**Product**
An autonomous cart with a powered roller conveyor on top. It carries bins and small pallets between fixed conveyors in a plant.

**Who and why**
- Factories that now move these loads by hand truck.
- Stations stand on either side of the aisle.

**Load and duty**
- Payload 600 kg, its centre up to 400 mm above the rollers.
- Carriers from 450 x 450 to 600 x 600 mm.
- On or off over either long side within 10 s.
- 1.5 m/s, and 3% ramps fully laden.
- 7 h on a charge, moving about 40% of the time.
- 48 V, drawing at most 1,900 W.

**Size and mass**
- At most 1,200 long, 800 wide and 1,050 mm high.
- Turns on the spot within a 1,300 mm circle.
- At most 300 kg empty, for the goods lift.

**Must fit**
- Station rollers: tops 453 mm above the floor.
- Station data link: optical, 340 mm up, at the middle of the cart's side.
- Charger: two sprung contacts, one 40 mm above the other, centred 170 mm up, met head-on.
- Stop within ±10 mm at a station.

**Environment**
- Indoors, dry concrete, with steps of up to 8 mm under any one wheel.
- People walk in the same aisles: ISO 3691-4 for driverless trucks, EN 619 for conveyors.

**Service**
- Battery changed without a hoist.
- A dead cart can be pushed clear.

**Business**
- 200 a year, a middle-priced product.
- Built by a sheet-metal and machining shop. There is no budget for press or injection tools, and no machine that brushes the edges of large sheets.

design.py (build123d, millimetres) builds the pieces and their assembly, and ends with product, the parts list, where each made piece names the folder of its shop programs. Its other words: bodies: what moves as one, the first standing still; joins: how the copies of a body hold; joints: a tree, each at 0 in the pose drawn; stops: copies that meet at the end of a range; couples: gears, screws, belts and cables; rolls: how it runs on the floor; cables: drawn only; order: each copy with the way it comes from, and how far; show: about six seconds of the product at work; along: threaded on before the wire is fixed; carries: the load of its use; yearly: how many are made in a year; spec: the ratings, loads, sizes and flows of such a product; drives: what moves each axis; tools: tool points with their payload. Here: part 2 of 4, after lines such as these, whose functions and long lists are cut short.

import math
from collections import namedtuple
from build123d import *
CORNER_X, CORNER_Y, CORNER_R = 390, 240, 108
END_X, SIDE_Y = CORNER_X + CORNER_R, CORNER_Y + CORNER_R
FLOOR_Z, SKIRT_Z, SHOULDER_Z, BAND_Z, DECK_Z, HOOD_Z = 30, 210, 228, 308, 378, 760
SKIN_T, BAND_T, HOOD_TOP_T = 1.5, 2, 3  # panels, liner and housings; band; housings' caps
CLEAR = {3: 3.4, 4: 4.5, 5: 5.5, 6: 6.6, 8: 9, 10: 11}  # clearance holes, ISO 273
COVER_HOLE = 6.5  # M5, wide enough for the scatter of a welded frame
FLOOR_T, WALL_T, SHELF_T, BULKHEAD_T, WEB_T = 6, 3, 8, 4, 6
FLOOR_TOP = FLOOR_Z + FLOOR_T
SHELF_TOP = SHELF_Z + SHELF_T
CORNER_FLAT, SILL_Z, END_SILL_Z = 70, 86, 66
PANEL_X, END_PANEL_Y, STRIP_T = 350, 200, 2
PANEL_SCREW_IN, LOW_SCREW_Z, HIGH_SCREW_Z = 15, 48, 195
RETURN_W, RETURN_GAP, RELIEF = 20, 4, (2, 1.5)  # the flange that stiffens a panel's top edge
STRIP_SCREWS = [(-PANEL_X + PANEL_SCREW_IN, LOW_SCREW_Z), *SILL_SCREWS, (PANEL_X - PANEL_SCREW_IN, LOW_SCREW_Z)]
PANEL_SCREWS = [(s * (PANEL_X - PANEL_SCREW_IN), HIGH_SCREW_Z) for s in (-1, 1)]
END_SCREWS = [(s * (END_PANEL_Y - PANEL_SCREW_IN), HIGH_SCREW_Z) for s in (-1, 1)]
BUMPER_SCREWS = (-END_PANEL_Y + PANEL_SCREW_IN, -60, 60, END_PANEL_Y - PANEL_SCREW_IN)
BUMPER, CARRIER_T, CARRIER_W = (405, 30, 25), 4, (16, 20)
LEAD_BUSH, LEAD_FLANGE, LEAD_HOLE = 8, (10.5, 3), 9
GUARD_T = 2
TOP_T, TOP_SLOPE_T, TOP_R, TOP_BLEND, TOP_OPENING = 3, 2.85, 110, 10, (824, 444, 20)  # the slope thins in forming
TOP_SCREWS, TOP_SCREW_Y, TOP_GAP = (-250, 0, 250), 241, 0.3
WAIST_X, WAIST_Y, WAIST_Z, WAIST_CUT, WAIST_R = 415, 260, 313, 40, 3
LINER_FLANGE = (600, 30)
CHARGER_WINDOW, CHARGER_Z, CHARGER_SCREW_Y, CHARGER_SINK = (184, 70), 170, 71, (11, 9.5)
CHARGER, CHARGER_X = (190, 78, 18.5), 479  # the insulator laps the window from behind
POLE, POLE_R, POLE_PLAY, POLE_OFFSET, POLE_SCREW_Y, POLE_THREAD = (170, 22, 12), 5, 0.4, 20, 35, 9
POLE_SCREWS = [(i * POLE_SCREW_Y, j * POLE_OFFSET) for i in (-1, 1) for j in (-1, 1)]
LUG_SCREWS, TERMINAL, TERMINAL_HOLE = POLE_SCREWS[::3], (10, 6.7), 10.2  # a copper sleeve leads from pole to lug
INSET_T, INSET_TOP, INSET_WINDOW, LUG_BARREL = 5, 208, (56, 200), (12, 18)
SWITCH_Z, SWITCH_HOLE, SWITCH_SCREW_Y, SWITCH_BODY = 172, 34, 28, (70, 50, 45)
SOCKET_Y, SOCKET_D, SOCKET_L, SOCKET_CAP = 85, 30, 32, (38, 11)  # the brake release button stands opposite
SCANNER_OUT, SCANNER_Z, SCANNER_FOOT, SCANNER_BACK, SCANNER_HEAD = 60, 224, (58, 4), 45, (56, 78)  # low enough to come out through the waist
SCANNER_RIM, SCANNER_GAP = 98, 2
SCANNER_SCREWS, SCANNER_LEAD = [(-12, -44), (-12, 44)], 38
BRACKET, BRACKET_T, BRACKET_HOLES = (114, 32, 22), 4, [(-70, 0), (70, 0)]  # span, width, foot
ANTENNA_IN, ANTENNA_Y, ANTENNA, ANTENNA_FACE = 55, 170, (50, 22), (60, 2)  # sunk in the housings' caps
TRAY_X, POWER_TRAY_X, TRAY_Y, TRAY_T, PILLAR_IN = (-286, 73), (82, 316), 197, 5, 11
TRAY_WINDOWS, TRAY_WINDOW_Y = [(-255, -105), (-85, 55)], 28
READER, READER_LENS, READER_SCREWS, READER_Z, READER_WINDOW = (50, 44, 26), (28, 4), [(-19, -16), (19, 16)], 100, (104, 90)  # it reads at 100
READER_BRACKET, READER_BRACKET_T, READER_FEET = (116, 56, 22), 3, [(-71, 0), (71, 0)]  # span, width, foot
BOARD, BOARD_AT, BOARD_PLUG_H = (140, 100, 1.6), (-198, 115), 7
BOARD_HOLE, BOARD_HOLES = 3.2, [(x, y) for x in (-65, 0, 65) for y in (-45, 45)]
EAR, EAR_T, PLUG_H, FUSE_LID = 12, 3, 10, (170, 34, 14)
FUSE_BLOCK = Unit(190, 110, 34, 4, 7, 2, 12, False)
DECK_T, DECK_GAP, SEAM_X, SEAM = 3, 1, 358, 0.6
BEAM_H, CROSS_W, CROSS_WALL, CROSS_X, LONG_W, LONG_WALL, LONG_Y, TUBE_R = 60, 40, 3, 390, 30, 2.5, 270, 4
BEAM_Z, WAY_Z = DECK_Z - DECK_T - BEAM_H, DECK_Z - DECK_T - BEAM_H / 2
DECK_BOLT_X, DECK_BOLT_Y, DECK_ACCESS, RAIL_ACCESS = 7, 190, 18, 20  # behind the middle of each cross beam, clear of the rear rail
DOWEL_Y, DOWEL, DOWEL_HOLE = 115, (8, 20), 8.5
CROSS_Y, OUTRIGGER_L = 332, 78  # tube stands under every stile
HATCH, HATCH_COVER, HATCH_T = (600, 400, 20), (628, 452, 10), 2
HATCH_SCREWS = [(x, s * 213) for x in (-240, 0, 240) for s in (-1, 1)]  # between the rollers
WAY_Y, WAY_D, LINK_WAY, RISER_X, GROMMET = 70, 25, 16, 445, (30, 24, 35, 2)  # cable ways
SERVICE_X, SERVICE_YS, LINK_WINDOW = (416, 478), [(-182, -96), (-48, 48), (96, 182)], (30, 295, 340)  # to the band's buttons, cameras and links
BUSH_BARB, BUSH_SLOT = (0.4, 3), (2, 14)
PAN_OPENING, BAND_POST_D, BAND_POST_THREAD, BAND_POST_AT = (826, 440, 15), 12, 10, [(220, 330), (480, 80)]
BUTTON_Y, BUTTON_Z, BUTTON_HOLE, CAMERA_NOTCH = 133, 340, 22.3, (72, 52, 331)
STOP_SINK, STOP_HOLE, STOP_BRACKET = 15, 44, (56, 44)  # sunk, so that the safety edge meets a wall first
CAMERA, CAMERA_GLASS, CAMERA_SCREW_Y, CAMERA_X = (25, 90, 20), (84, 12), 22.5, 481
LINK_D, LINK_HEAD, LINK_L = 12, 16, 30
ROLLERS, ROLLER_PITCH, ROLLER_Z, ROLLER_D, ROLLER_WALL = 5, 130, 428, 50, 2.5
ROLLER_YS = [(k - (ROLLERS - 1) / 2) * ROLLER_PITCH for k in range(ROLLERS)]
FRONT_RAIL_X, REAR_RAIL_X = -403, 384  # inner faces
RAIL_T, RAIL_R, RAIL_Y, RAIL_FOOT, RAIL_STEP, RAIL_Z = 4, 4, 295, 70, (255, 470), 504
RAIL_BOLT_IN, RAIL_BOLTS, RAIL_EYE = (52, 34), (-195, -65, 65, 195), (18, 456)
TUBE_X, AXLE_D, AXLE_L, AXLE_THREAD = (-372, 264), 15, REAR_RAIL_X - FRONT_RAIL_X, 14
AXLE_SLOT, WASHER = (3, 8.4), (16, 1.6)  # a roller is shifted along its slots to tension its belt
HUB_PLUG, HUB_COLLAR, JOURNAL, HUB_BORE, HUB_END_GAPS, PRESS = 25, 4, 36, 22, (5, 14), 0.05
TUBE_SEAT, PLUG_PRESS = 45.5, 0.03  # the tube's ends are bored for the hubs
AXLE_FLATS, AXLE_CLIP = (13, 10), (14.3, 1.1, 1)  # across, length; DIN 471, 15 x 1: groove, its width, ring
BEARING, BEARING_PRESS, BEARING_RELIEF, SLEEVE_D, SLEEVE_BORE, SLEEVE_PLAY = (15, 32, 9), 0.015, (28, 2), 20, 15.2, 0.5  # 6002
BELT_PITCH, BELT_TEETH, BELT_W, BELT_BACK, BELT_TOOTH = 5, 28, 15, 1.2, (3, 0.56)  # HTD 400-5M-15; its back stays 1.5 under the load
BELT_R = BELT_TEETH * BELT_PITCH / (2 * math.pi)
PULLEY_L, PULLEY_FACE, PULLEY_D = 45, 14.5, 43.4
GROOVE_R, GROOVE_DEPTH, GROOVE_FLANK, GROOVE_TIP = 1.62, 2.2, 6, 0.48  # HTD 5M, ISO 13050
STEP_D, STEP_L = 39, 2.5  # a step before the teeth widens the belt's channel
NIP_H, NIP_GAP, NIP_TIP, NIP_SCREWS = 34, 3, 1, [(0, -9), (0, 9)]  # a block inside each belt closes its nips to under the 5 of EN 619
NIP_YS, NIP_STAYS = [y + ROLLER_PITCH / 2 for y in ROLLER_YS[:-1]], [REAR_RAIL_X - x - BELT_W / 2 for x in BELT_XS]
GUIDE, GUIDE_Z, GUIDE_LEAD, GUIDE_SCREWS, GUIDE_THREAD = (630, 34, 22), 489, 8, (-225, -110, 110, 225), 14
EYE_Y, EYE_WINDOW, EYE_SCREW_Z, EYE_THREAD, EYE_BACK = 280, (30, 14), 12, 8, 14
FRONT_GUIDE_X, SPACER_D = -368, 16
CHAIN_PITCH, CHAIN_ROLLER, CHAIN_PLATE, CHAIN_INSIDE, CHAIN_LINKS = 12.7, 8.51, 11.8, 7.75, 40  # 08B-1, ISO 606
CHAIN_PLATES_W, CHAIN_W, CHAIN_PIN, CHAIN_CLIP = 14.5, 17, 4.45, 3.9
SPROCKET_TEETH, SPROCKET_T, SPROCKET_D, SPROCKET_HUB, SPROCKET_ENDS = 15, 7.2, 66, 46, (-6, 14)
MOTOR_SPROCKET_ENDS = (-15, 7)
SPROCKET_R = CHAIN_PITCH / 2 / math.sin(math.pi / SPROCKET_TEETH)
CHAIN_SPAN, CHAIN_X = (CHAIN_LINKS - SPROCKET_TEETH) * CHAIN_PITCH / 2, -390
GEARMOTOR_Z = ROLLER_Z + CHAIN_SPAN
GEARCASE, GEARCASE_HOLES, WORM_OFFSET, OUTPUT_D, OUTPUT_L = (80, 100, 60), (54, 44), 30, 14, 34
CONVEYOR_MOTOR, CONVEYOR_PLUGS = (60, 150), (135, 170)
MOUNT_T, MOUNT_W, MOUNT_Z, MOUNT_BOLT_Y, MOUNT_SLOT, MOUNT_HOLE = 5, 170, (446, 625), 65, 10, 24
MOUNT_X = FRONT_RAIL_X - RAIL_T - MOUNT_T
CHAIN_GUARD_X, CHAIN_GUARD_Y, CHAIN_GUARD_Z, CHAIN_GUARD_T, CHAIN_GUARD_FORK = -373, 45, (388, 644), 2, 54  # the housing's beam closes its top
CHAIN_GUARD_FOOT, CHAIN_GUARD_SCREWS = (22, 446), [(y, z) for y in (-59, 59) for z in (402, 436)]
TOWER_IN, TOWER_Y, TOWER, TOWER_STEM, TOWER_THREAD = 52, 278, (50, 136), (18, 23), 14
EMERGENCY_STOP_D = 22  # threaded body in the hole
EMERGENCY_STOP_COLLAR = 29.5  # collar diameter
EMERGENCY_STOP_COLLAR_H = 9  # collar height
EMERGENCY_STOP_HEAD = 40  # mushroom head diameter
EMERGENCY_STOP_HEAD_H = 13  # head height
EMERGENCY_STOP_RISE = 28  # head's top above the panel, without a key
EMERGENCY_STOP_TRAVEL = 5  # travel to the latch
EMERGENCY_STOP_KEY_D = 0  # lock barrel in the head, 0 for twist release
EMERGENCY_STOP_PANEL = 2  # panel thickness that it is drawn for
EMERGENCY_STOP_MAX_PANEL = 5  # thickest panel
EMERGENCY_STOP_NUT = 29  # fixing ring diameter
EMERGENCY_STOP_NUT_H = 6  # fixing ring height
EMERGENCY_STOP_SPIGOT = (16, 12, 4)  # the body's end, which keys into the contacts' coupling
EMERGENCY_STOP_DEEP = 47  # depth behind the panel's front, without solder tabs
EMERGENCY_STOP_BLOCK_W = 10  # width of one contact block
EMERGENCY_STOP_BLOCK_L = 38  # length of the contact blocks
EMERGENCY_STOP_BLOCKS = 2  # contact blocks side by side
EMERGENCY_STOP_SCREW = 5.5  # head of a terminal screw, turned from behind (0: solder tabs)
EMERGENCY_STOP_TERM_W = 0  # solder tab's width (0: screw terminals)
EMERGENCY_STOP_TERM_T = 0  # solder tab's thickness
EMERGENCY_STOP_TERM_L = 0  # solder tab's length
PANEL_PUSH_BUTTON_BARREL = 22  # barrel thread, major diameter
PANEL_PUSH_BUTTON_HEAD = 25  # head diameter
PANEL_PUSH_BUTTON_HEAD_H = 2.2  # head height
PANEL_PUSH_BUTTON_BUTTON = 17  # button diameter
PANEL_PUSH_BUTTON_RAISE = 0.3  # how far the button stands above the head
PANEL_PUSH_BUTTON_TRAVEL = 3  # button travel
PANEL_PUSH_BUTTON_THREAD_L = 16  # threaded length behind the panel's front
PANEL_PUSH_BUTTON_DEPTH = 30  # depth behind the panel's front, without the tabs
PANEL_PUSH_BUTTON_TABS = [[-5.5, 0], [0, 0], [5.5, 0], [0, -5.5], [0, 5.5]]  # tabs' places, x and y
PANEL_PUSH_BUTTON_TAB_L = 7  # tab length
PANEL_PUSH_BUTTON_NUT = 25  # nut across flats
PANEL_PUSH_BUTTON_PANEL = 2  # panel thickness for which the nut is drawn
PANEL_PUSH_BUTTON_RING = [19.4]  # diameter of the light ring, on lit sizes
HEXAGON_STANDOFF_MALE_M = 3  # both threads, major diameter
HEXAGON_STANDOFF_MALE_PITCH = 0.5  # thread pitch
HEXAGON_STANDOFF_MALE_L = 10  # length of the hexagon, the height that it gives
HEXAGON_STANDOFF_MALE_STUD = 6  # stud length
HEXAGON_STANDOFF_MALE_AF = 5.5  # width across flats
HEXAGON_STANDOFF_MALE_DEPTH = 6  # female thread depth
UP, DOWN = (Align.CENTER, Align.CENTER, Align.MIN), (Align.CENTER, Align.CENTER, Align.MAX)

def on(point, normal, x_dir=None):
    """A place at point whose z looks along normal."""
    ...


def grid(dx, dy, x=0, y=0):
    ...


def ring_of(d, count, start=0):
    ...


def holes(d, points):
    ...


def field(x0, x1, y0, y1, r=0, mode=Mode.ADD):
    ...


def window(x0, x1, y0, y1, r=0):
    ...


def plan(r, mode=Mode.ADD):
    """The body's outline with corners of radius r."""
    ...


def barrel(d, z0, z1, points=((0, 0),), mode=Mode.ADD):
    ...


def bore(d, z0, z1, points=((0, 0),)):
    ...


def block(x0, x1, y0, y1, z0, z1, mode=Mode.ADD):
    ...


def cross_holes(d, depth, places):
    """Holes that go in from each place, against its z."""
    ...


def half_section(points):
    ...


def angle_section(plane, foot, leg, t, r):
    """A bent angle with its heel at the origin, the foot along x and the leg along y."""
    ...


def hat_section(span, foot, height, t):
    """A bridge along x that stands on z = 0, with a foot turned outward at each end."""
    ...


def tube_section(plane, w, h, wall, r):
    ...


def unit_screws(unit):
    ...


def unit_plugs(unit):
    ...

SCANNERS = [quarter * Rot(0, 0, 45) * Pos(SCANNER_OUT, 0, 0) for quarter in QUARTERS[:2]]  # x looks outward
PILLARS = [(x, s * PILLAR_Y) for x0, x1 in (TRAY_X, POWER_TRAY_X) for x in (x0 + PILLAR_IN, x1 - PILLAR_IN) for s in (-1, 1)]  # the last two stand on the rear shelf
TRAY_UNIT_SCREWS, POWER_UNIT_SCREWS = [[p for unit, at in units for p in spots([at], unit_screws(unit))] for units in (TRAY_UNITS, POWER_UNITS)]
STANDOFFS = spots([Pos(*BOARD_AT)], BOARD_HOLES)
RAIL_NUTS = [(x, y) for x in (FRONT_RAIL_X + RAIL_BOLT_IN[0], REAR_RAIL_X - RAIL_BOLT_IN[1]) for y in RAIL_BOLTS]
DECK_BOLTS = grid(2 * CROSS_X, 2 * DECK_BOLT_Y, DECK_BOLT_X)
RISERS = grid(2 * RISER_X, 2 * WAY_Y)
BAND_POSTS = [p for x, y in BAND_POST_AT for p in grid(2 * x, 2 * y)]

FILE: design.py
def make_hexagon_standoff_male_standoff():
    up, down = (Align.CENTER, Align.CENTER, Align.MIN), (Align.CENTER, Align.CENTER, Align.MAX)
    with BuildPart() as standoff:
        Cylinder(0.59 * HEXAGON_STANDOFF_MALE_AF, HEXAGON_STANDOFF_MALE_L, align=up)
        chamfer(standoff.edges().filter_by(GeomType.CIRCLE), 0.08 * HEXAGON_STANDOFF_MALE_AF)  # turned ends, which cut the hexagon's corners
        with BuildSketch():
            RegularPolygon(HEXAGON_STANDOFF_MALE_AF / 2, 6, major_radius=False, rotation=30)
        extrude(amount=HEXAGON_STANDOFF_MALE_L, mode=Mode.INTERSECT)
        with Locations((0, 0, HEXAGON_STANDOFF_MALE_L)):
            Cylinder(HEXAGON_STANDOFF_MALE_M / 2, HEXAGON_STANDOFF_MALE_DEPTH, align=down, mode=Mode.SUBTRACT)  # female thread, at its major diameter
        Cylinder(HEXAGON_STANDOFF_MALE_M / 2 - 0.65 * HEXAGON_STANDOFF_MALE_PITCH, 1.5 * HEXAGON_STANDOFF_MALE_PITCH, align=down)  # undercut
        with Locations((0, 0, -1.5 * HEXAGON_STANDOFF_MALE_PITCH)):
            Cylinder(HEXAGON_STANDOFF_MALE_M / 2, HEXAGON_STANDOFF_MALE_STUD - 1.5 * HEXAGON_STANDOFF_MALE_PITCH, align=down)  # stud
        chamfer(standoff.edges().group_by(Axis.Z)[0], 0.6 * HEXAGON_STANDOFF_MALE_PITCH)
    return standoff.part


def make_tray():
    with BuildPart() as tray:
        with BuildSketch():
            field(*TRAY_X, -TRAY_Y, TRAY_Y, 8)
            for x0, x1 in TRAY_WINDOWS:
                window(x0, x1, -TRAY_WINDOW_Y, TRAY_WINDOW_Y, 10)
            holes(CLEAR[6], PILLARS[:4])
            holes(4, TRAY_UNIT_SCREWS)
            holes(3, STANDOFFS)
        extrude(amount=TRAY_T)
    return tray.part


def make_power_tray():
    with BuildPart() as tray:
        with BuildSketch():
            field(*POWER_TRAY_X, -TRAY_Y, TRAY_Y, 8)
            holes(CLEAR[6], PILLARS[4:])
            holes(4, POWER_UNIT_SCREWS)
        extrude(amount=TRAY_T)
    return tray.part


def make_unit(unit):
    x, y = unit.length / 2, unit.width / 2
    with BuildPart() as box:
        block(-x, x, -y, y, 0, unit.height)
        fillet(box.edges().filter_by(Axis.Z), 3)
        if unit.fins:
            for rib in range(14, int(y) - 4, 7):
                for s in (-1, 1):
                    block(-x, x, s * rib, s * (rib + 4), unit.height - 10, unit.height, Mode.SUBTRACT)
        with BuildSketch():
            RectangleRounded(unit.length + 2 * EAR, unit.width, 4)
            holes(CLEAR[unit.screw], unit_screws(unit))
        extrude(amount=EAR_T)
        barrel(unit.plug, unit.height, unit.height + PLUG_H, unit_plugs(unit))
    return box.part


def make_fuse_block():
    length, width, height = FUSE_LID
    with BuildPart() as fuses:
        add(make_unit(FUSE_BLOCK))
        block(-length / 2, length / 2, -width / 2, width / 2, FUSE_BLOCK.height, FUSE_BLOCK.height + height)  # the lid over the fuses
    return fuses.part


def make_code_reader():
    length, width, height = READER
    with BuildPart() as reader:
        block(-length / 2, length / 2, -width / 2, width / 2, 0, height)
        barrel(READER_LENS[0], -READER_LENS[1], 0)  # lens and ring light
        barrel(12, height, height + PLUG_H, ring_of(length / 2, 2))
        bore(4, 0, 8, READER_SCREWS)
    return reader.part


def make_reader_bracket():
    (span, width, foot), height = READER_BRACKET, READER_Z + READER_LENS[1] - FLOOR_TOP
    with BuildPart() as bracket:
        extrude(hat_section(span, foot, height, READER_BRACKET_T), width / 2, both=True)
        bore(READER_LENS[0] + 2, 0, height)
        bore(CLEAR[4], 0, height, READER_SCREWS)
        bore(CLEAR[5], 0, READER_BRACKET_T, READER_FEET)
    return bracket.part


def make_io_board():
    with BuildPart() as board:
        with BuildSketch():
            Rectangle(*BOARD[:2])
            holes(BOARD_HOLE, BOARD_HOLES)
        extrude(amount=BOARD[2])
    return board.part


def scanner_outline(plane, gap):
    """The scanner's foot in plan, or the opening round it."""
    with BuildSketch(plane) as outline:
        Circle(SCANNER_FOOT[0] + gap)
        with Locations((-SCANNER_OUT, 0)):
            Circle(SCANNER_RIM + gap, mode=Mode.INTERSECT)
        window(-SCANNER_RIM, -SCANNER_BACK - gap, -SCANNER_RIM, SCANNER_RIM)
        fillet(outline.vertices().filter_by(lambda v: abs(v.Y) > 1), 10 + gap)
    return outline.sketch


def make_scanner():
    foot, r, top = SCANNER_FOOT[1], SCANNER_HEAD[0] / 2, SCANNER_HEAD[1]
    with BuildPart() as scanner:
        extrude(scanner_outline(Plane.XY, 0), foot)
        revolve(half_section([(0, foot), (r + 9, foot), (r + 8, foot + 10), (r - 1, foot + 22), (r - 2, foot + 24), (r, top - 14), (r + 2, top - 12), (r + 2, top - 2), (r, top), (0, top)]), Axis.Z)
        bore(CLEAR[4], 0, foot, SCANNER_SCREWS)
    return scanner.part


def make_scanner_bracket():
    """A bridge over the castor."""
    (span, width, foot), height = BRACKET, SCANNER_Z - SHELF_TOP
    with BuildPart() as bracket:
        extrude(hat_section(span, foot, height, BRACKET_T), width / 2, both=True)
        bore(CLEAR[5], 0, BRACKET_T, BRACKET_HOLES)
        bore(4, height - BRACKET_T, height, [(y, 0) for _, y in SCANNER_SCREWS])
    return bracket.part


def make_antenna():
    """Only its radome stands above the cap."""
    (d, length), (face, rise) = ANTENNA, ANTENNA_FACE
    with BuildPart() as antenna:
        revolve(half_section([(0, -length), (d / 2 - 1, -length), (d / 2, 1 - length), (d / 2, 0), (face / 2, 0), (face / 2 - 2 * rise, rise), (0, rise)]), Axis.Z)
        barrel(9, -length - PLUG_H, -length)
    return antenna.part


# ---- Charging plate, main switch and service socket
def make_insulator():
    length, height, t = CHARGER
    with BuildPart() as insulator:
        block(-length / 2, length / 2, -height / 2, height / 2, 0, t)
        with BuildSketch(Plane.XY.offset(t)):
            with Locations((0, -POLE_OFFSET), (0, POLE_OFFSET)):
                RectangleRounded(POLE[0] + POLE_PLAY, POLE[1] + POLE_PLAY, POLE_R)
        extrude(amount=-POLE[2], mode=Mode.SUBTRACT)
        bore(CLEAR[5], 0, t, POLE_SCREWS + ring_of(2 * CHARGER_SCREW_Y, 2))
        bore(TERMINAL_HOLE, 0, t, LUG_SCREWS)
        bore(CHARGER_SINK[0], t - CHARGER_SINK[1], t, ring_of(2 * CHARGER_SCREW_Y, 2))
    return insulator.part


def make_pole():
    with BuildPart() as pole:
        with BuildSketch():
            RectangleRounded(*POLE[:2], POLE_R)
        extrude(amount=POLE[2])
        bore(5, 0, POLE_THREAD, ring_of(2 * POLE_SCREW_Y, 2))
    return pole.part


def make_terminal_sleeve():
    with BuildPart() as sleeve:
        barrel(TERMINAL[0], 0, TERMINAL[1])
        bore(CLEAR[5], 0, TERMINAL[1])
    return sleeve.part


def make_cable_lug():
    """A 10 mm2 lug bent at right angles; its barrel stands beside the screw."""
    with BuildPart() as lug:
        with BuildSketch():
            field(-6, 17, -5, 5, 4)
            holes(5.3, [(0, 0)])
        extrude(amount=1)
        barrel(9, 0, LUG_BARREL[1], [(LUG_BARREL[0], 0)])
    return lug.part


def make_main_switch():
    length, height, depth = SWITCH_BODY
    with BuildPart() as switch:
        block(-length / 2, length / 2, -height / 2, height / 2, -depth, 0)
        fillet(switch.edges().filter_by(Axis.Z), 6)
        barrel(SWITCH_HOLE - 1, 0, 4)
        bore(10.1, -12, 4)
        bore(16.1, -12, -8)
        bore(5, -10, 0, ring_of(2 * SWITCH_SCREW_Y, 2))
        barrel(12, -depth - PLUG_H, -depth, ring_of(length / 2, 2))
    return switch.part


def make_main_switch_knob():
    with BuildPart() as knob:
        barrel(SWITCH_HOLE - 2, 4, 6)
        block(-4, 4, -15, 15, 6, 14)
        barrel(10, -12, 4)
        barrel(16, -11.9, -8.1)
    return knob.part


def make_service_socket():
    with BuildPart() as socket:
        barrel(SOCKET_CAP[0], 0, SOCKET_CAP[1])  # flange and cap
        fillet(socket.edges().sort_by(Axis.Z)[-1], 3)
        barrel(SOCKET_D, -SOCKET_L, 0)
    return socket.part


# ---- Skirts
def return_flange(span):
    """Folds a panel's top edge inward, where the corner plates leave it free for that span."""
    half, leg = span / 2 - RETURN_GAP, 2 * SKIN_T + RELIEF[1]
    block(-half - RELIEF[0], half + RELIEF[0], SKIRT_Z - leg, SKIRT_Z, 0, SKIN_T, Mode.SUBTRACT)
    extrude(angle_section(Plane((0, SKIRT_Z, SKIN_T), (0, 0, -1), (-1, 0, 0)), RETURN_W, leg, SKIN_T, SKIN_T), half, both=True)


def make_side_panel():
    with BuildPart() as panel:
        with BuildSketch():
            field(-PANEL_X, PANEL_X, FLOOR_Z, SKIRT_Z, 2)
            holes(COVER_HOLE, STRIP_SCREWS + PANEL_SCREWS)
        extrude(amount=SKIN_T)
        return_flange(2 * (CORNER_X - CORNER_FLAT))
    return panel.part


def make_kick_strip():
    with BuildPart() as strip:
        with BuildSketch():
            field(-PANEL_X, PANEL_X, FLOOR_Z, SILL_Z, 2)
            holes(COVER_HOLE, STRIP_SCREWS)
        extrude(amount=STRIP_T)
    return strip.part


def end_panel_outline():
    field(-END_PANEL_Y, END_PANEL_Y, FLOOR_Z, SKIRT_Z, 2)
    holes(COVER_HOLE, END_SCREWS + [(y, LOW_SCREW_Z) for y in BUMPER_SCREWS])
    holes(LEAD_HOLE, [(0, LOW_SCREW_Z)])


def make_front_panel():
    with BuildPart() as panel:
        with BuildSketch():
            end_panel_outline()
            with Locations((0, CHARGER_Z)):
                RectangleRounded(*CHARGER_WINDOW, 1, mode=Mode.SUBTRACT)
        extrude(amount=SKIN_T)
    return panel.part


def make_rear_panel():
    with BuildPart() as panel:
        with BuildSketch():
            end_panel_outline()
            holes(SWITCH_HOLE, [(0, SWITCH_Z)])
            holes(CLEAR[5], [(s * SWITCH_SCREW_Y, SWITCH_Z) for s in (-1, 1)])
            holes(SOCKET_D + 0.3, [(SOCKET_Y, SWITCH_Z)])
            holes(BUTTON_HOLE, [(-SOCKET_Y, SWITCH_Z)])
        extrude(amount=SKIN_T)
        return_flange(2 * (CORNER_Y - CORNER_FLAT))
    return panel.part


def make_corner_guard():
    with BuildPart() as guard:
        with BuildSketch(Plane.XY.offset(FLOOR_Z)):
            field(-3 * CORNER_R, CORNER_R + GUARD_T, -3 * CORNER_R, CORNER_R + GUARD_T, CORNER_R + GUARD_T)
            window(-3 * CORNER_R, CORNER_R, -3 * CORNER_R, CORNER_R, CORNER_R)
            field(-4, 2 * CORNER_R, -4, 2 * CORNER_R, mode=Mode.INTERSECT)
        extrude(amount=SKIRT_Z - FLOOR_Z)
    return guard.part


CARRIER_SECTION = [(-CARRIER_W[0] / 2, 0), (CARRIER_W[0] / 2, 0), (CARRIER_W[1] / 2, CARRIER_T), (-CARRIER_W[1] / 2, CARRIER_T)]


def make_bumper_carrier():
    with BuildPart() as carrier:
        with BuildSketch(Plane.YZ):
            Polygon(*CARRIER_SECTION, align=None)
        extrude(amount=END_PANEL_Y - 4, both=True)
        bore(COVER_HOLE, 0, CARRIER_T, [(x, 0) for x in BUMPER_SCREWS])
        bore(LEAD_BUSH, 0, CARRIER_T)
    return carrier.part


def make_safety_edge():
    length, height, depth = BUMPER
    with BuildPart() as edge:
        block(-length / 2, length / 2, -height / 2, height / 2, 0, depth)
        fillet([e for e in edge.edges() if e.center().Z > 1], 7)
        with BuildSketch(Plane.YZ):
            Polygon(*CARRIER_SECTION, align=None)
            field(-5.5, 5.5, CARRIER_T, CARRIER_T + 3.5)  # over the screw heads
            field(-9, 9, 11, depth - 4, 3)  # switching chamber
        extrude(amount=END_PANEL_Y - 3.5, both=True, mode=Mode.SUBTRACT)
    return edge.part


def skirt_top_body(inset, slope_inset, below):
    """The formed shape, inset from its outside, and run on below its rim."""
    rim, rise = TOP_R - slope_inset * math.sqrt(2), SHOULDER_Z - SKIRT_Z - inset
    with BuildPart() as body:
        with BuildSketch(Plane.XY.offset(-below)):
            plan(rim + below)
        extrude(amount=rise + below, taper=45)
        fillet(body.edges().group_by(Axis.Z)[-1], TOP_BLEND - inset)
    return body.part


def make_skirt_top():
    outside, inside = skirt_top_body(0, 0, -TOP_GAP), skirt_top_body(TOP_T, TOP_SLOPE_T, 1)
    with BuildPart() as top:
        add(outside)
        add(inside, mode=Mode.SUBTRACT)
        with BuildSketch():
            RectangleRounded(*TOP_OPENING)
            with Locations(*[(x, s * TOP_SCREW_Y) for x in TOP_SCREWS for s in (-1, 1)]):
                Circle(CLEAR[6] / 2)
        extrude(amount=SHOULDER_Z - SKIRT_Z, mode=Mode.SUBTRACT)
        for place in SCANNERS:
            extrude(scanner_outline(Plane(place), SCANNER_GAP), SHOULDER_Z - SKIRT_Z, mode=Mode.SUBTRACT)
    return top.part


def waist_outline(inset, mode):
    x, y, cut = WAIST_X - inset, WAIST_Y - inset, WAIST_CUT - inset * (2 - math.sqrt(2))
    with BuildSketch(mode=Mode.PRIVATE) as outline:
        Polygon((-x, cut - y), (cut - x, -y), (x, -y), (x, y - cut), (x - cut, y), (-x, y), align=None)
        fillet(outline.vertices(), WAIST_R + SKIN_T - inset)
    add(outline.sketch, mode=mode)


def make_waist_liner():
    """Half the waist, from behind one scanner to behind the other."""
    (length, flange), x, y, bend = LINER_FLANGE, WAIST_X - WAIST_CUT / 2, WAIST_Y - WAIST_CUT / 2, WAIST_R + SKIN_T
    with BuildPart() as liner:
        with BuildSketch():
            waist_outline(0, Mode.ADD)
            waist_outline(SKIN_T, Mode.SUBTRACT)
            Polygon((-x - 50, -y - 50), (WAIST_X + 50, -y - 50), (x + 50, y + 50), (x - 50, y - 50), (50 - x, 50 - y), align=None, mode=Mode.INTERSECT)
        extrude(amount=WAIST_Z - SHOULDER_Z)
        block(-length / 2 - RELIEF[0], length / 2 + RELIEF[0], -WAIST_Y, -WAIST_Y + SKIN_T, 0, bend + RELIEF[1], Mode.SUBTRACT)
        extrude(angle_section(Plane.YZ.shift_origin((0, -WAIST_Y, 0)), flange, bend + RELIEF[1], SKIN_T, WAIST_R), length / 2, both=True)
        bore(CLEAR[5], 0, SKIN_T, [(x, -TOP_SCREW_Y) for x in TOP_SCREWS])
    return liner.part


# ---- Deck and band
def make_deck_plate():
    with BuildPart() as deck:
        with BuildSketch():
            plan(CORNER_R - BAND_T - DECK_GAP)
            RectangleRounded(*HATCH, mode=Mode.SUBTRACT)
            holes(CLEAR[5], HATCH_SCREWS)
            for s in (-1, 1):  # under the housings
                for y0, y1 in SERVICE_YS:
                    window(s * SERVICE_X[0], s * SERVICE_X[1], y0, y1, 6)
            holes(DECK_ACCESS, DECK_BOLTS)
            holes(CLEAR[8], RAIL_NUTS)
            holes(GROMMET[0], RISERS)
        extrude(amount=DECK_T)
    return deck.part


def make_hatch():
    """Over the fuses, boards and plugs; it slides out sideways under the rollers."""
    with BuildPart() as hatch:
        with BuildSketch():
            RectangleRounded(*HATCH_COVER)
            holes(COVER_HOLE, HATCH_SCREWS)
        extrude(amount=HATCH_T)
    return hatch.part


def make_cross_beam():
    with BuildPart() as beam:
        extrude(tube_section(Plane.XZ, CROSS_W, BEAM_H, CROSS_WALL, TUBE_R), CROSS_Y, both=True)
        bolts = [(DECK_BOLT_X, s * DECK_BOLT_Y) for s in (-1, 1)]
        bore(DECK_ACCESS, 0, BEAM_H, bolts)
        bore(CLEAR[10], -BEAM_H, 0, bolts)
        bore(DOWEL_HOLE, -BEAM_H, 0, [(0, DOWEL_Y)])
        cross_holes(WAY_D, CROSS_W, [on((CROSS_W / 2, y, 0), (1, 0, 0)) for y in (-WAY_Y, 0, WAY_Y)])
    return beam.part


def make_long_beam():
    with BuildPart() as beam:
        extrude(tube_section(Plane.YZ, LONG_W, BEAM_H, LONG_WALL, TUBE_R), CROSS_X - CROSS_W / 2, both=True)
        cross_holes(LINK_WAY, LONG_W, [on((0, LONG_W / 2, BUTTON_Z - WAY_Z), (0, 1, 0))])
    return beam.part


def make_outrigger():
    with BuildPart() as outrigger:
        extrude(tube_section(Plane.YZ, LONG_W, BEAM_H, LONG_WALL, TUBE_R), OUTRIGGER_L)
    return outrigger.part


def make_band_post():
    r = BAND_POST_D / 2
    with BuildPart() as post:
        revolve(half_section([(0, 0), (r - 0.5, 0), (r, 0.5), (r, BEAM_H), (0, BEAM_H)]), Axis.Z)
        bore(5, 0, BAND_POST_THREAD)
    return post.part


def make_band_pan():
    with BuildPart() as pan:
        with BuildSketch():
            plan(CORNER_R - BAND_T)
            RectangleRounded(*PAN_OPENING, mode=Mode.SUBTRACT)
            for s in (-1, 1):
                window(-LINK_WINDOW[0], LINK_WINDOW[0], s * LINK_WINDOW[1], s * LINK_WINDOW[2], 6)
            holes(COVER_HOLE, BAND_POSTS)
            holes(CLEAR[3], grid(2 * CAMERA_X, 2 * CAMERA_SCREW_Y))
        extrude(amount=SKIN_T)
    return pan.part


def make_band_side():
    with BuildPart() as side:
        with BuildSketch():
            field(SEAM - SEAM_X, SEAM_X - SEAM, BAND_Z, DECK_Z)
            holes(LINK_D + 0.3, [(0, BUTTON_Z)])
        extrude(amount=BAND_T)
    return side.part


def make_band_end():
    wide, narrow, top = CAMERA_NOTCH
    with BuildPart() as end:
        with BuildSketch(Plane.XY.offset(BAND_Z)):
            plan(CORNER_R)
            plan(CORNER_R - BAND_T, Mode.SUBTRACT)
            window(-SEAM_X, END_X, -SIDE_Y, SIDE_Y)
        extrude(amount=DECK_Z - BAND_Z)
        with BuildSketch(Plane.YZ.offset(-END_X)) as cuts:
            Polygon((-wide, BAND_Z), (wide, BAND_Z), (narrow, top), (-narrow, top), align=None)
            fillet(cuts.vertices().group_by(Axis.Y)[-1], 5)
            for y, d in ((-BUTTON_Y, STOP_HOLE), (BUTTON_Y, BUTTON_HOLE)):
                with Locations((y, BUTTON_Z)):
                    Circle(d / 2)
        extrude(amount=BAND_T, mode=Mode.SUBTRACT)
    return end.part


def make_stop_bracket():
    """A channel behind the band, which carries the stop button."""
    width, height = STOP_BRACKET
    with BuildPart() as bracket:
        extrude(angle_section(Plane.XZ.shift_origin((-width / 2, 0, 0)), width / 2, STOP_SINK, BAND_T, BAND_T), height / 2, both=True)
        mirror(about=Plane.YZ)
        bore(BUTTON_HOLE, 0, BAND_T)
    return bracket.part


def make_camera():
    depth, width, height = CAMERA
    with BuildPart() as camera:
        with BuildSketch(Plane.YZ):
            field(-width / 2, width / 2, 0, height, 7)
        extrude(amount=depth / 2, both=True)
        bore(3, 0, 7, [(0, -CAMERA_SCREW_Y), (0, CAMERA_SCREW_Y)])
    return camera.part


def make_camera_glass():
    with BuildPart() as glass:
        with BuildSketch(Plane.YZ.offset(-CAMERA[0] / 2)):
            with Locations((0, CAMERA[2] / 2)):
                SlotOverall(*CAMERA_GLASS)
        extrude(amount=-1.5)
    return glass.part


def make_optical_link():
    with BuildPart() as link:
        barrel(LINK_HEAD, 0, 2)
        fillet(link.edges().sort_by(Axis.Z)[-1], 1)
        barrel(LINK_D, -LINK_L, 0)
    return link.part


def make_cable_bush(hole, beam):
    """Lines a cable way through a beam, and snaps behind it; its flange stands on z = 0."""
    r, grip, (barb, nose), (slot, depth) = hole / 2, beam + 0.4, BUSH_BARB, BUSH_SLOT
    with BuildPart() as bush:
        revolve(half_section([(r - 1, 1.5), (r + 2, 1.5), (r + 2, 0), (r - 0.1, 0), (r - 0.1, -grip), (r + barb, -grip), (r - barb, -grip - nose), (r - 1, -grip - nose)]), Axis.Z)
        with Locations((0, 0, -grip - nose)), PolarLocations(0, 2, angular_range=180):
            Box(2 * hole, slot, depth, align=UP, mode=Mode.SUBTRACT)
    return bush.part


def make_lead_bush():
    """Its flange lies on the carrier, under the safety edge."""
    with BuildPart() as bush:
        barrel(LEAD_BUSH - 0.1, -CARRIER_T - SKIN_T - WALL_T - 1, 0)
        barrel(LEAD_FLANGE[0], 0, LEAD_FLANGE[1])
        bore(LEAD_BUSH - 2, -BUMPER[2], LEAD_FLANGE[1])
    return bush.part


def make_grommet():
    """Pushed in from above, until its tapered lip springs out under the deck."""
    hole, inside, flange, lip = GROMMET
    r, b, top = hole / 2, inside / 2, DECK_T + lip
    with BuildPart() as grommet:
        revolve(half_section([(b, -2 * lip), (r - 0.5, -2 * lip), (r + 0.8, -1), (r + 0.8, 0), (r, 0), (r, DECK_T), (flange / 2, DECK_T), (flange / 2 - 1, top), (b, top)]), Axis.Z)
    return grommet.part


# ---- Buttons and tower; the panel's front lies on z = 0
def make_emergency_stop_body():
    with BuildPart() as body:
        Cylinder(EMERGENCY_STOP_COLLAR / 2, EMERGENCY_STOP_COLLAR_H, align=(Align.CENTER, Align.CENTER, Align.MIN))
        fillet(body.edges().group_by(Axis.Z)[-1], 1.2)
        Cylinder(EMERGENCY_STOP_D / 2, EMERGENCY_STOP_MAX_PANEL + EMERGENCY_STOP_NUT_H + 2, rotation=(180, 0, 0), align=(Align.CENTER, Align.CENTER, Align.MIN))
        Box(*EMERGENCY_STOP_SPIGOT[:2], EMERGENCY_STOP_MAX_PANEL + EMERGENCY_STOP_NUT_H + 2 + EMERGENCY_STOP_SPIGOT[2], align=DOWN)
        with Locations((0, 0, EMERGENCY_STOP_COLLAR_H)):
            Cylinder(0.41 * EMERGENCY_STOP_D + 0.15, 2 * EMERGENCY_STOP_TRAVEL + 2, mode=Mode.SUBTRACT)  # the head's stem slides here
    return body.part


def make_emergency_stop_head():
    with BuildPart() as head:
        with Locations((0, 0, EMERGENCY_STOP_RISE - EMERGENCY_STOP_HEAD_H / 2)):
            Cylinder(EMERGENCY_STOP_HEAD / 2, EMERGENCY_STOP_HEAD_H)
        fillet(head.edges().group_by(Axis.Z)[-1], 0.5 * EMERGENCY_STOP_HEAD_H)
        fillet(head.edges().group_by(Axis.Z)[0], 1.5)
        with Locations((0, 0, EMERGENCY_STOP_COLLAR_H - 0.8)):
            Cylinder(0.41 * EMERGENCY_STOP_D, EMERGENCY_STOP_RISE - EMERGENCY_STOP_COLLAR_H - 2, align=(Align.CENTER, Align.CENTER, Align.MIN))
        if EMERGENCY_STOP_KEY_D:
            with Locations((0, 0, EMERGENCY_STOP_RISE - 1)):
                Cylinder(EMERGENCY_STOP_KEY_D / 2, 5, align=(Align.CENTER, Align.CENTER, Align.MIN))
            with Locations((0, 0, EMERGENCY_STOP_RISE + 4)):
                Box(2, 0.55 * EMERGENCY_STOP_KEY_D, 6, mode=Mode.SUBTRACT)  # keyway
        else:
            with BuildSketch(Plane.XY.offset(EMERGENCY_STOP_RISE)):  # arrows that show the way to turn
                for a in (0, 120, 240):
                    SlotArc(CenterArc((0, 0), 0.19 * EMERGENCY_STOP_HEAD, a, 60), 0.035 * EMERGENCY_STOP_HEAD)
                    with Locations(Location((0.19 * EMERGENCY_STOP_HEAD * math.cos(math.radians(a)), 0.19 * EMERGENCY_STOP_HEAD * math.sin(math.radians(a)), 0), (0, 0, a + 30))):
                        RegularPolygon(0.07 * EMERGENCY_STOP_HEAD, 3)
            extrude(amount=-0.7, mode=Mode.SUBTRACT)
    return head.part


def make_emergency_stop_nut():
    with BuildPart() as nut:
        with Locations((0, 0, -EMERGENCY_STOP_PANEL - EMERGENCY_STOP_NUT_H / 2)):
            Cylinder(EMERGENCY_STOP_NUT / 2, EMERGENCY_STOP_NUT_H)
            with PolarLocations(EMERGENCY_STOP_NUT / 2, 12):
                Cylinder(0.05 * EMERGENCY_STOP_NUT, EMERGENCY_STOP_NUT_H, mode=Mode.SUBTRACT)
            Cylinder(EMERGENCY_STOP_D / 2, EMERGENCY_STOP_NUT_H, mode=Mode.SUBTRACT)
    return nut.part

def make_emergency_stop_contacts():
    top = -EMERGENCY_STOP_MAX_PANEL - EMERGENCY_STOP_NUT_H - 2
    with BuildPart() as contacts:
        with Locations((0, 0, top - 3)):
            Box(EMERGENCY_STOP_COLLAR, EMERGENCY_STOP_COLLAR, 6)  # coupling on the body's end
        fillet(contacts.edges().filter_by(Axis.Z), 2)
        with Locations((0, 0, top)):
            Box(EMERGENCY_STOP_SPIGOT[0] + 0.1, EMERGENCY_STOP_SPIGOT[1] + 0.1, EMERGENCY_STOP_SPIGOT[2] + 0.2, align=DOWN, mode=Mode.SUBTRACT)
        with Locations((0, 0, (top - 6 - EMERGENCY_STOP_DEEP) / 2)):
            with GridLocations(EMERGENCY_STOP_BLOCK_W, 0, EMERGENCY_STOP_BLOCKS, 1):
                Box(EMERGENCY_STOP_BLOCK_W - 0.3, EMERGENCY_STOP_BLOCK_L, EMERGENCY_STOP_DEEP + top - 6)
        if EMERGENCY_STOP_SCREW:
            with GridLocations(EMERGENCY_STOP_BLOCK_W, EMERGENCY_STOP_BLOCK_L, EMERGENCY_STOP_BLOCKS, 2):
                with Locations((0, 0, 8 - EMERGENCY_STOP_DEEP)):
                    Box(4.5, 12, 4.5, mode=Mode.SUBTRACT)  # the wire goes in at the block's end
            with GridLocations(EMERGENCY_STOP_BLOCK_W, EMERGENCY_STOP_BLOCK_L - 10, EMERGENCY_STOP_BLOCKS, 2):
                with Locations((0, 0, -EMERGENCY_STOP_DEEP)):
                    Cylinder(EMERGENCY_STOP_SCREW / 2 + 0.5, 6, mode=Mode.SUBTRACT)
                with Locations((0, 0, 2.2 - EMERGENCY_STOP_DEEP)):
                    Cylinder(EMERGENCY_STOP_SCREW / 2, 2.4)  # terminal screw, sunk
                with Locations((0, 0, 1 - EMERGENCY_STOP_DEEP)):
                    Box(EMERGENCY_STOP_SCREW, 1, 1.6, mode=Mode.SUBTRACT)
        else:
            with Locations((0, 0, -EMERGENCY_STOP_DEEP - EMERGENCY_STOP_TERM_L / 2)):
                with GridLocations(EMERGENCY_STOP_BLOCK_W, EMERGENCY_STOP_BLOCK_L - 1.6 * EMERGENCY_STOP_TERM_W, EMERGENCY_STOP_BLOCKS, 2):
                    Box(EMERGENCY_STOP_TERM_W, EMERGENCY_STOP_TERM_T, EMERGENCY_STOP_TERM_L)
    return contacts.part


def make_panel_push_button_body():
    with BuildPart() as body:
        with Locations((0, 0, PANEL_PUSH_BUTTON_HEAD_H / 2)):
            Cylinder(PANEL_PUSH_BUTTON_HEAD / 2, PANEL_PUSH_BUTTON_HEAD_H)
        chamfer(body.edges().sort_by(Axis.Z)[-1], 0.8)
        with Locations((0, 0, -PANEL_PUSH_BUTTON_THREAD_L / 2)):
            Cylinder(PANEL_PUSH_BUTTON_BARREL / 2, PANEL_PUSH_BUTTON_THREAD_L)
        with Locations((0, 0, -PANEL_PUSH_BUTTON_DEPTH / 2)):
            Cylinder(PANEL_PUSH_BUTTON_BARREL / 2 - 1, PANEL_PUSH_BUTTON_DEPTH)  # plastic switch block
        with Locations(*[(x, y, -PANEL_PUSH_BUTTON_DEPTH - PANEL_PUSH_BUTTON_TAB_L / 2) for x, y in PANEL_PUSH_BUTTON_TABS]):
            Box(0.5, 2.2 if PANEL_PUSH_BUTTON_BARREL < 14 else 2.8, PANEL_PUSH_BUTTON_TAB_L)
        with Locations(*[Location((x, y, -PANEL_PUSH_BUTTON_DEPTH - PANEL_PUSH_BUTTON_TAB_L + 2), (0, 90, 0)) for x, y in PANEL_PUSH_BUTTON_TABS]):
            Cylinder(0.6, 1, mode=Mode.SUBTRACT)
        for ring in PANEL_PUSH_BUTTON_RING:  # light ring round the button
            with Locations((0, 0, PANEL_PUSH_BUTTON_HEAD_H)):
                Cylinder(ring / 2, 0.5, mode=Mode.SUBTRACT)
        with Locations((0, 0, PANEL_PUSH_BUTTON_HEAD_H - 2.6 - PANEL_PUSH_BUTTON_TRAVEL)):
            Cylinder(PANEL_PUSH_BUTTON_BUTTON / 2 + 0.1, 9, align=(Align.CENTER, Align.CENTER, Align.MIN), mode=Mode.SUBTRACT)
    return body.part


def make_panel_push_button_button():
    with BuildPart() as button:
        with Locations((0, 0, PANEL_PUSH_BUTTON_HEAD_H - 2.5)):
            Cylinder(PANEL_PUSH_BUTTON_BUTTON / 2, 2.5 + PANEL_PUSH_BUTTON_RAISE, align=(Align.CENTER, Align.CENTER, Align.MIN))
        fillet(button.edges().sort_by(Axis.Z)[-1], 0.25)
    return button.part


def make_panel_push_button_nut():
    with BuildPart() as nut:
        with BuildSketch(Plane.XY.offset(-PANEL_PUSH_BUTTON_PANEL)):
            RegularPolygon(PANEL_PUSH_BUTTON_NUT / 2, 6, major_radius=False)
            Circle(PANEL_PUSH_BUTTON_BARREL / 2 + 0.04, mode=Mode.SUBTRACT)
        extrude(amount=-3)
    return nut.part


def make_signal_tower():
    with BuildPart() as tower:
        barrel(TOWER[0], TOWER_STEM[1], TOWER_STEM[1] + TOWER[1])
        fillet(tower.edges().filter_by(GeomType.CIRCLE), 4)
        barrel(TOWER_STEM[0], -TOWER_THREAD, TOWER_STEM[1])
        barrel(28, 0, 4)
    return tower.part


# ---- Roller bed; a hub's z runs out from the end of the tube
FRONT_HUB_L = TUBE_X[0] - FRONT_RAIL_X - HUB_END_GAPS[0]
REAR_HUB_L = REAR_RAIL_X - TUBE_X[1] - HUB_END_GAPS[1]
PLUG_D, TUBE_L, AXLE_GROOVE = TUBE_SEAT + PLUG_PRESS, TUBE_X[1] - TUBE_X[0], AXLE_L - HUB_END_GAPS[1] + SLEEVE_PLAY


def make_roller_tube():
    r, seat, inside = ROLLER_D / 2, TUBE_SEAT / 2, ROLLER_D / 2 - ROLLER_WALL
    end = [(r, 0), (seat + 0.5, 0), (seat, 0.5), (seat, HUB_PLUG + 1), (inside, HUB_PLUG + 1)]
    with BuildPart() as tube:
        revolve(half_section([*end, *[(x, TUBE_L - z) for x, z in end[::-1]]]), Axis.Z)
    return tube.part


def roller_hub(length, *step):
    plug, collar, journal, seat = PLUG_D / 2, ROLLER_D / 2, (JOURNAL + PRESS) / 2, (BEARING[1] - BEARING_PRESS) / 2
    with BuildPart() as hub:
        revolve(half_section([(0, -HUB_PLUG), (plug - 1, -HUB_PLUG), (plug, 1 - HUB_PLUG), (plug, 0), (collar, 0), (collar, HUB_COLLAR), *step, (journal, step[-1][1] if step else HUB_COLLAR),
                              (journal, length - 1), (journal - 0.5, length), (seat + 0.5, length), (seat, length - 0.5), (seat, length - BEARING[2]), (0, length - BEARING[2])]), Axis.Z)
        bore(BEARING_RELIEF[0], length - BEARING[2] - BEARING_RELIEF[1], length)
        bore(HUB_BORE, -HUB_PLUG, length)
    return hub.part


def make_front_hub():
    return roller_hub(FRONT_HUB_L)


def make_rear_hub():
    return roller_hub(REAR_HUB_L, (STEP_D / 2, HUB_COLLAR), (STEP_D / 2, HUB_COLLAR + STEP_L))


def make_pulley():
    r, b, tips, back = ROLLER_D / 2, JOURNAL / 2, PULLEY_D / 2, PULLEY_L - STEP_L
    along, across = math.cos(math.radians(GROOVE_FLANK)), math.sin(math.radians(GROOVE_FLANK))
    flank = [(length * along - GROOVE_R * across, length * across + GROOVE_R * along) for length in (0, GROOVE_R)]
    with BuildPart() as pulley:
        with BuildSketch() as teeth:
            Circle(tips)
            with PolarLocations(tips - GROOVE_DEPTH + GROOVE_R, BELT_TEETH):
                Circle(GROOVE_R, mode=Mode.SUBTRACT)
                Polygon(*[(x, -y) for x, y in flank], *flank[::-1], align=None, mode=Mode.SUBTRACT)
            fillet(teeth.vertices().filter_by(lambda v: math.hypot(v.X, v.Y) > tips - 0.01), GROOVE_TIP)
        extrude(amount=PULLEY_FACE)
        revolve(half_section([(0, PULLEY_FACE), (r, PULLEY_FACE), (r, back - 0.5), (r - 0.5, back), (STEP_D / 2, back), (STEP_D / 2, PULLEY_L), (0, PULLEY_L)]), Axis.Z)
        revolve(half_section([(0, 0), (b + 0.5, 0), (b, 0.5), (b, PULLEY_L), (0, PULLEY_L)]), Axis.Z, mode=Mode.SUBTRACT)
    return pulley.part


def make_belt():
    """Round two rollers, at the origin and at x = ROLLER_PITCH."""
    r, straight, half = PULLEY_D / 2 - BELT_TOOTH[1], round(ROLLER_PITCH / BELT_PITCH), BELT_TEETH // 2
    run = [(BELT_PITCH * k, s * r) for k in range(1, straight) for s in (-1, 1)]
    wrap = [(centre + x, y) for centre, start in ((0, 90), (ROLLER_PITCH, 270)) for x, y in ring_of(2 * r, BELT_TEETH, start)[:half + 1]]
    with BuildPart() as belt:
        with BuildSketch():
            with Locations((ROLLER_PITCH / 2, 0)):
                SlotCenterToCenter(ROLLER_PITCH, 2 * (BELT_R + BELT_BACK))
                SlotCenterToCenter(ROLLER_PITCH, PULLEY_D, mode=Mode.SUBTRACT)
            with Locations(*run, *wrap):
                Circle(BELT_TOOTH[0] / 2)
        extrude(amount=BELT_W / 2, both=True)
    return belt.part


def make_nip_block():
    """Fills a belt's loop from pulley to pulley, so that no finger is drawn in, whichever way it runs."""
    with BuildPart() as nip:
        with BuildSketch() as outline:
            Rectangle(ROLLER_PITCH, NIP_H)
            holes(ROLLER_D + 2 * NIP_GAP, ring_of(ROLLER_PITCH, 2))
            fillet(outline.vertices().filter_by(lambda v: abs(v.Y) > NIP_H / 4), NIP_TIP)
            holes(CLEAR[6], NIP_SCREWS)
        extrude(amount=BELT_W)
    return nip.part


def make_axle():
    (across, length), (groove, width, _) = AXLE_FLATS, AXLE_CLIP
    with BuildPart() as axle:
        barrel(AXLE_D, 0, AXLE_L)
        chamfer(axle.edges().filter_by(GeomType.CIRCLE), 0.5)
        bore(8, 0, AXLE_THREAD)
        bore(8, AXLE_L - AXLE_THREAD, AXLE_L)
        revolve(half_section([(groove / 2, AXLE_GROOVE), (AXLE_D, AXLE_GROOVE), (AXLE_D, AXLE_GROOVE + width), (groove / 2, AXLE_GROOVE + width)]), Axis.Z, mode=Mode.SUBTRACT)
        for s in (-1, 1):  # flats, to hold it against its bolts
            block(s * across / 2, s * AXLE_D, -AXLE_D, AXLE_D, AXLE_L - length, AXLE_L, Mode.SUBTRACT)
    return axle.part


def make_axle_sleeve():
    with BuildPart() as sleeve:
        barrel(SLEEVE_D, 0, HUB_END_GAPS[0] - SLEEVE_PLAY)
        bore(SLEEVE_BORE, 0, HUB_END_GAPS[0])
    return sleeve.part


def make_bearing_ring(inside, outside):
    with BuildPart() as ring:
        barrel(outside, 0, BEARING[2])
        bore(inside, 0, BEARING[2])
    return ring.part


def bed_rail(bolt_in):
    """The heel lies on the y axis, the foot runs toward the rollers."""
    eye, eye_z = RAIL_EYE
    with BuildPart() as rail:
        extrude(angle_section(Plane.XZ, RAIL_FOOT, RAIL_Z - DECK_Z, RAIL_T, RAIL_R), RAIL_Y, both=True)
        bore(CLEAR[8], 0, RAIL_T, [(RAIL_T + bolt_in, y) for y in RAIL_BOLTS])
        with BuildSketch(Plane.YZ.shift_origin((0, 0, -DECK_Z))):
            for s in (-1, 1):
                field(s * RAIL_STEP[0], s * (RAIL_Y + 10), RAIL_STEP[1], RAIL_Z + 10, 4)
            with Locations(*[(y, ROLLER_Z) for y in ROLLER_YS]):
                SlotCenterToCenter(*AXLE_SLOT)
            with Locations(*[(y, eye_z) for y in ROLLER_YS]):
                Circle(eye / 2)
            with Locations(*[(y, GUIDE_Z) for y in GUIDE_SCREWS]):
                Circle(CLEAR[6] / 2)
        extrude(amount=RAIL_T, mode=Mode.SUBTRACT)
    return rail.part


def make_rail():
    """The rear one; its bolts stand clear of the belts, and it carries the nip blocks."""
    with BuildPart() as rail:
        add(bed_rail(RAIL_BOLT_IN[1]))
        cross_holes(6, RAIL_T, [on((RAIL_T, y, ROLLER_Z + z - DECK_Z), (1, 0, 0)) for y in NIP_YS for _, z in NIP_SCREWS])
    return rail.part


def make_drive_rail():
    with BuildPart() as rail:
        add(bed_rail(RAIL_BOLT_IN[0]))
        bore(RAIL_ACCESS, 0, RAIL_T, [(x - FRONT_RAIL_X + RAIL_T, y) for x, y in DECK_BOLTS[:2]])
        cross_holes(CLEAR[8], RAIL_T, [on((RAIL_T, s * MOUNT_BOLT_Y, GUIDE_Z - DECK_Z), (1, 0, 0)) for s in (-1, 1)])
        cross_holes(5, RAIL_T, [on((RAIL_T, y, z - DECK_Z), (1, 0, 0)) for y, z in CHAIN_GUARD_SCREWS])
    return rail.part


EYE_SCREWS = grid(2 * EYE_Y, 2 * EYE_SCREW_Z)


def make_guide():
    """Its back lies on z = 0, its face looks along z."""
    length, height, t = GUIDE
    with BuildPart() as guide:
        Box(length, height, t, align=UP)
        chamfer(guide.edges().filter_by(Axis.Y).group_by(Axis.Z)[-1], GUIDE_LEAD)
        with BuildSketch():
            with Locations((-EYE_Y, 0), (EYE_Y, 0)):
                SlotOverall(*EYE_WINDOW)
        extrude(amount=t, mode=Mode.SUBTRACT)
        bore(6, 0, GUIDE_THREAD, [(x, 0) for x in GUIDE_SCREWS])
        bore(3, 0, EYE_THREAD, EYE_SCREWS)
    return guide.part


def make_guide_spacer():
    with BuildPart() as spacer:
        barrel(SPACER_D, 0, FRONT_GUIDE_X - FRONT_RAIL_X)
        bore(CLEAR[6], 0, FRONT_GUIDE_X - FRONT_RAIL_X)
    return spacer.part


def make_photo_eye():
    with BuildPart() as eye:
        with BuildSketch():
            SlotOverall(EYE_WINDOW[0] - 1, EYE_WINDOW[1] - 1)
        extrude(amount=GUIDE[2] - 1)
        block(-14, 14, -7, 7, -EYE_BACK, 0)
        with BuildSketch():
            RectangleRounded(12, 2 * EYE_SCREW_Z + 8, 3)
            holes(CLEAR[3], [(0, -EYE_SCREW_Z), (0, EYE_SCREW_Z)])
        extrude(amount=-3)
    return eye.part


# ---- Conveyor drive
ROLLER_SET_SCREW = on((0, -SPROCKET_HUB / 2, (SPROCKET_T / 2 + SPROCKET_ENDS[1]) / 2), (0, -1, 0))
MOTOR_SET_SCREW = on((0, -SPROCKET_HUB / 2, (MOTOR_SPROCKET_ENDS[0] - SPROCKET_T / 2) / 2), (0, -1, 0))


def sprocket_teeth():
    """A gap lies toward +y."""
    with BuildSketch() as teeth:
        Circle(SPROCKET_D / 2)
        with PolarLocations(SPROCKET_R, SPROCKET_TEETH, 90):
            Circle(CHAIN_ROLLER / 2 + 0.05, mode=Mode.SUBTRACT)
            Polygon((-1.8, -3.9), (3.5, -6.2), (3.5, 6.2), (-1.8, 3.9), align=None, mode=Mode.SUBTRACT)
    return teeth.sketch


def make_roller_sprocket():
    with BuildPart() as sprocket:
        extrude(sprocket_teeth(), SPROCKET_T / 2, both=True)
        barrel(SPROCKET_HUB, *SPROCKET_ENDS)
        bore(JOURNAL + 0.1, *SPROCKET_ENDS)
        cross_holes(4, SPROCKET_HUB / 2, [ROLLER_SET_SCREW])
    return sprocket.part


def make_motor_sprocket():
    """Keyed to the braked shaft."""
    with BuildPart() as sprocket:
        extrude(sprocket_teeth(), SPROCKET_T / 2, both=True)
        barrel(SPROCKET_HUB, *MOTOR_SPROCKET_ENDS)
        bore(OUTPUT_D, *MOTOR_SPROCKET_ENDS)
        block(-2.5, 2.5, 0, OUTPUT_D / 2 + 2.3, *MOTOR_SPROCKET_ENDS, Mode.SUBTRACT)  # keyway 5, DIN 6885
        cross_holes(4, SPROCKET_HUB / 2, [MOTOR_SET_SCREW])
    return sprocket.part


def chain_pins():
    """Each pin's place, from the top of the sprocket at the origin round the one at x = CHAIN_SPAN."""
    run, pins = CHAIN_SPAN / CHAIN_PITCH, []
    for k in range(CHAIN_LINKS // 2):
        a = 2 * math.pi * (k - run) / SPROCKET_TEETH
        pins.append((k * CHAIN_PITCH, SPROCKET_R) if k < run else (CHAIN_SPAN + SPROCKET_R * math.sin(a), SPROCKET_R * math.cos(a)))
    return pins + [(CHAIN_SPAN - x, -y) for x, y in pins]


def make_chain():
    pins = chain_pins()
    with BuildPart() as chain:
        for s in (-1, 1):
            with BuildSketch(Plane.XY.offset(s * CHAIN_INSIDE / 2)):
                with Locations(*pins):
                    Circle(CHAIN_PLATE / 2)
                with Locations(*[Location(((a[0] + b[0]) / 2, (a[1] + b[1]) / 2), math.degrees(math.atan2(b[1] - a[1], b[0] - a[0]))) for a, b in zip(pins, pins[1:] + pins[:1])]):
                    Rectangle(CHAIN_PITCH - 4, CHAIN_PLATE - 3)
            extrude(amount=s * (CHAIN_PLATES_W - CHAIN_INSIDE) / 2)
        barrel(CHAIN_ROLLER, -CHAIN_INSIDE / 2, CHAIN_INSIDE / 2, pins)
        barrel(CHAIN_PIN, -CHAIN_W / 2, CHAIN_W / 2, pins)
        barrel(CHAIN_PIN, 0, CHAIN_W / 2 + CHAIN_CLIP, pins[8:10])  # the connecting link, its clip toward the guard
    return chain.part


def make_chain_guard():
    """A hat section over the chain, forked from below for the middle roller; its feet lie on z = 0, and y is up."""
    depth, t, (bottom, top), (foot, foot_top) = CHAIN_GUARD_X - FRONT_RAIL_X, CHAIN_GUARD_T, CHAIN_GUARD_Z, CHAIN_GUARD_FOOT
    with BuildPart() as guard:
        extrude(Pos(0, bottom, 0) * hat_section(2 * CHAIN_GUARD_Y, foot, depth, t), top - bottom, dir=(0, 1, 0))
        block(-CHAIN_GUARD_Y - foot, CHAIN_GUARD_Y + foot, foot_top, top, 0, 2 * t + RELIEF[1], Mode.SUBTRACT)
        bore(CLEAR[5], 0, t, CHAIN_GUARD_SCREWS)
        with BuildSketch(Plane.XY.offset(depth)):
            with Locations((0, bottom)):
                SlotCenterToCenter(2 * (ROLLER_Z - bottom), CHAIN_GUARD_FORK, rotation=90)
        extrude(amount=-t, mode=Mode.SUBTRACT)
    return guard.part


def make_guard_sill():
    """Stands on the rail's foot, and closes the guard's fork under the roller."""
    half = CHAIN_GUARD_FORK / 2
    with BuildPart() as sill:
        with BuildSketch():
            field(1 - half, half - 1, DECK_Z + RAIL_T, ROLLER_Z - half / 2)
            holes(CHAIN_GUARD_FORK + 2, [(0, ROLLER_Z)])
        extrude(amount=CHAIN_GUARD_T)
    return sill.part


def make_motor_mount():
    with BuildPart() as mount:
        with BuildSketch() as outline:
            Polygon((-MOUNT_W / 2, MOUNT_Z[0]), (MOUNT_W / 2, MOUNT_Z[0]), (MOUNT_W / 2, RAIL_Z + 10), (GEARCASE[0] / 2, MOUNT_Z[1]), (-GEARCASE[0] / 2, MOUNT_Z[1]), (-MOUNT_W / 2, RAIL_Z + 10), align=None)
            fillet(outline.vertices(), 8)
            holes(MOUNT_HOLE, [(0, GEARMOTOR_Z)])
            holes(CLEAR[6], grid(*GEARCASE_HOLES, 0, GEARMOTOR_Z))
            with Locations((-MOUNT_BOLT_Y, GUIDE_Z), (MOUNT_BOLT_Y, GUIDE_Z)):
                SlotCenterToCenter(MOUNT_SLOT, CLEAR[8], rotation=90, mode=Mode.SUBTRACT)  # to tension the chain
        extrude(amount=MOUNT_T)
    return mount.part


def make_gearmotor():
    """The mounting face lies on z = 0; the motor, with its brake and Hall sensors, lies along x."""
    (width, height, depth), (square, length) = GEARCASE, CONVEYOR_MOTOR
    with BuildPart() as gearmotor:
        block(-width / 2, width / 2, -width / 2, height - width / 2, -depth, 0)
        fillet(gearmotor.edges().filter_by(Axis.Z), 10)
        with BuildSketch(Plane.YZ.offset(width / 2 - 10)):
            with Locations((WORM_OFFSET - 1, -depth / 2 - 1)):
                RectangleRounded(square, square - 4, 8)
        extrude(amount=length + 10)
        with Locations(*[on((x, WORM_OFFSET - square / 2, -depth / 2), (0, -1, 0)) for x in CONVEYOR_PLUGS]):
            Cylinder(8, PLUG_H + 1, align=UP)
        bore(OUTPUT_D + 6.1, 8 - depth, 0)
        bore(50, -depth / 2 - 8, -depth / 2 + 8)
        bore(6, -12, 0, grid(*GEARCASE_HOLES))
    return gearmotor.part


def make_gearmotor_shaft():
    depth = GEARCASE[2]
    with BuildPart() as shaft:
        barrel(OUTPUT_D + 6, 8.1 - depth, CHAIN_X - MOUNT_X + MOTOR_SPROCKET_ENDS[0])
        barrel(49, -depth / 2 - 7.9, -depth / 2 + 7.9)
        barrel(OUTPUT_D, 0, OUTPUT_L)
        block(-2.48, 2.48, 0, OUTPUT_D / 2 + 2, OUTPUT_L - 28, OUTPUT_L - 3)  # key
    return shaft.part
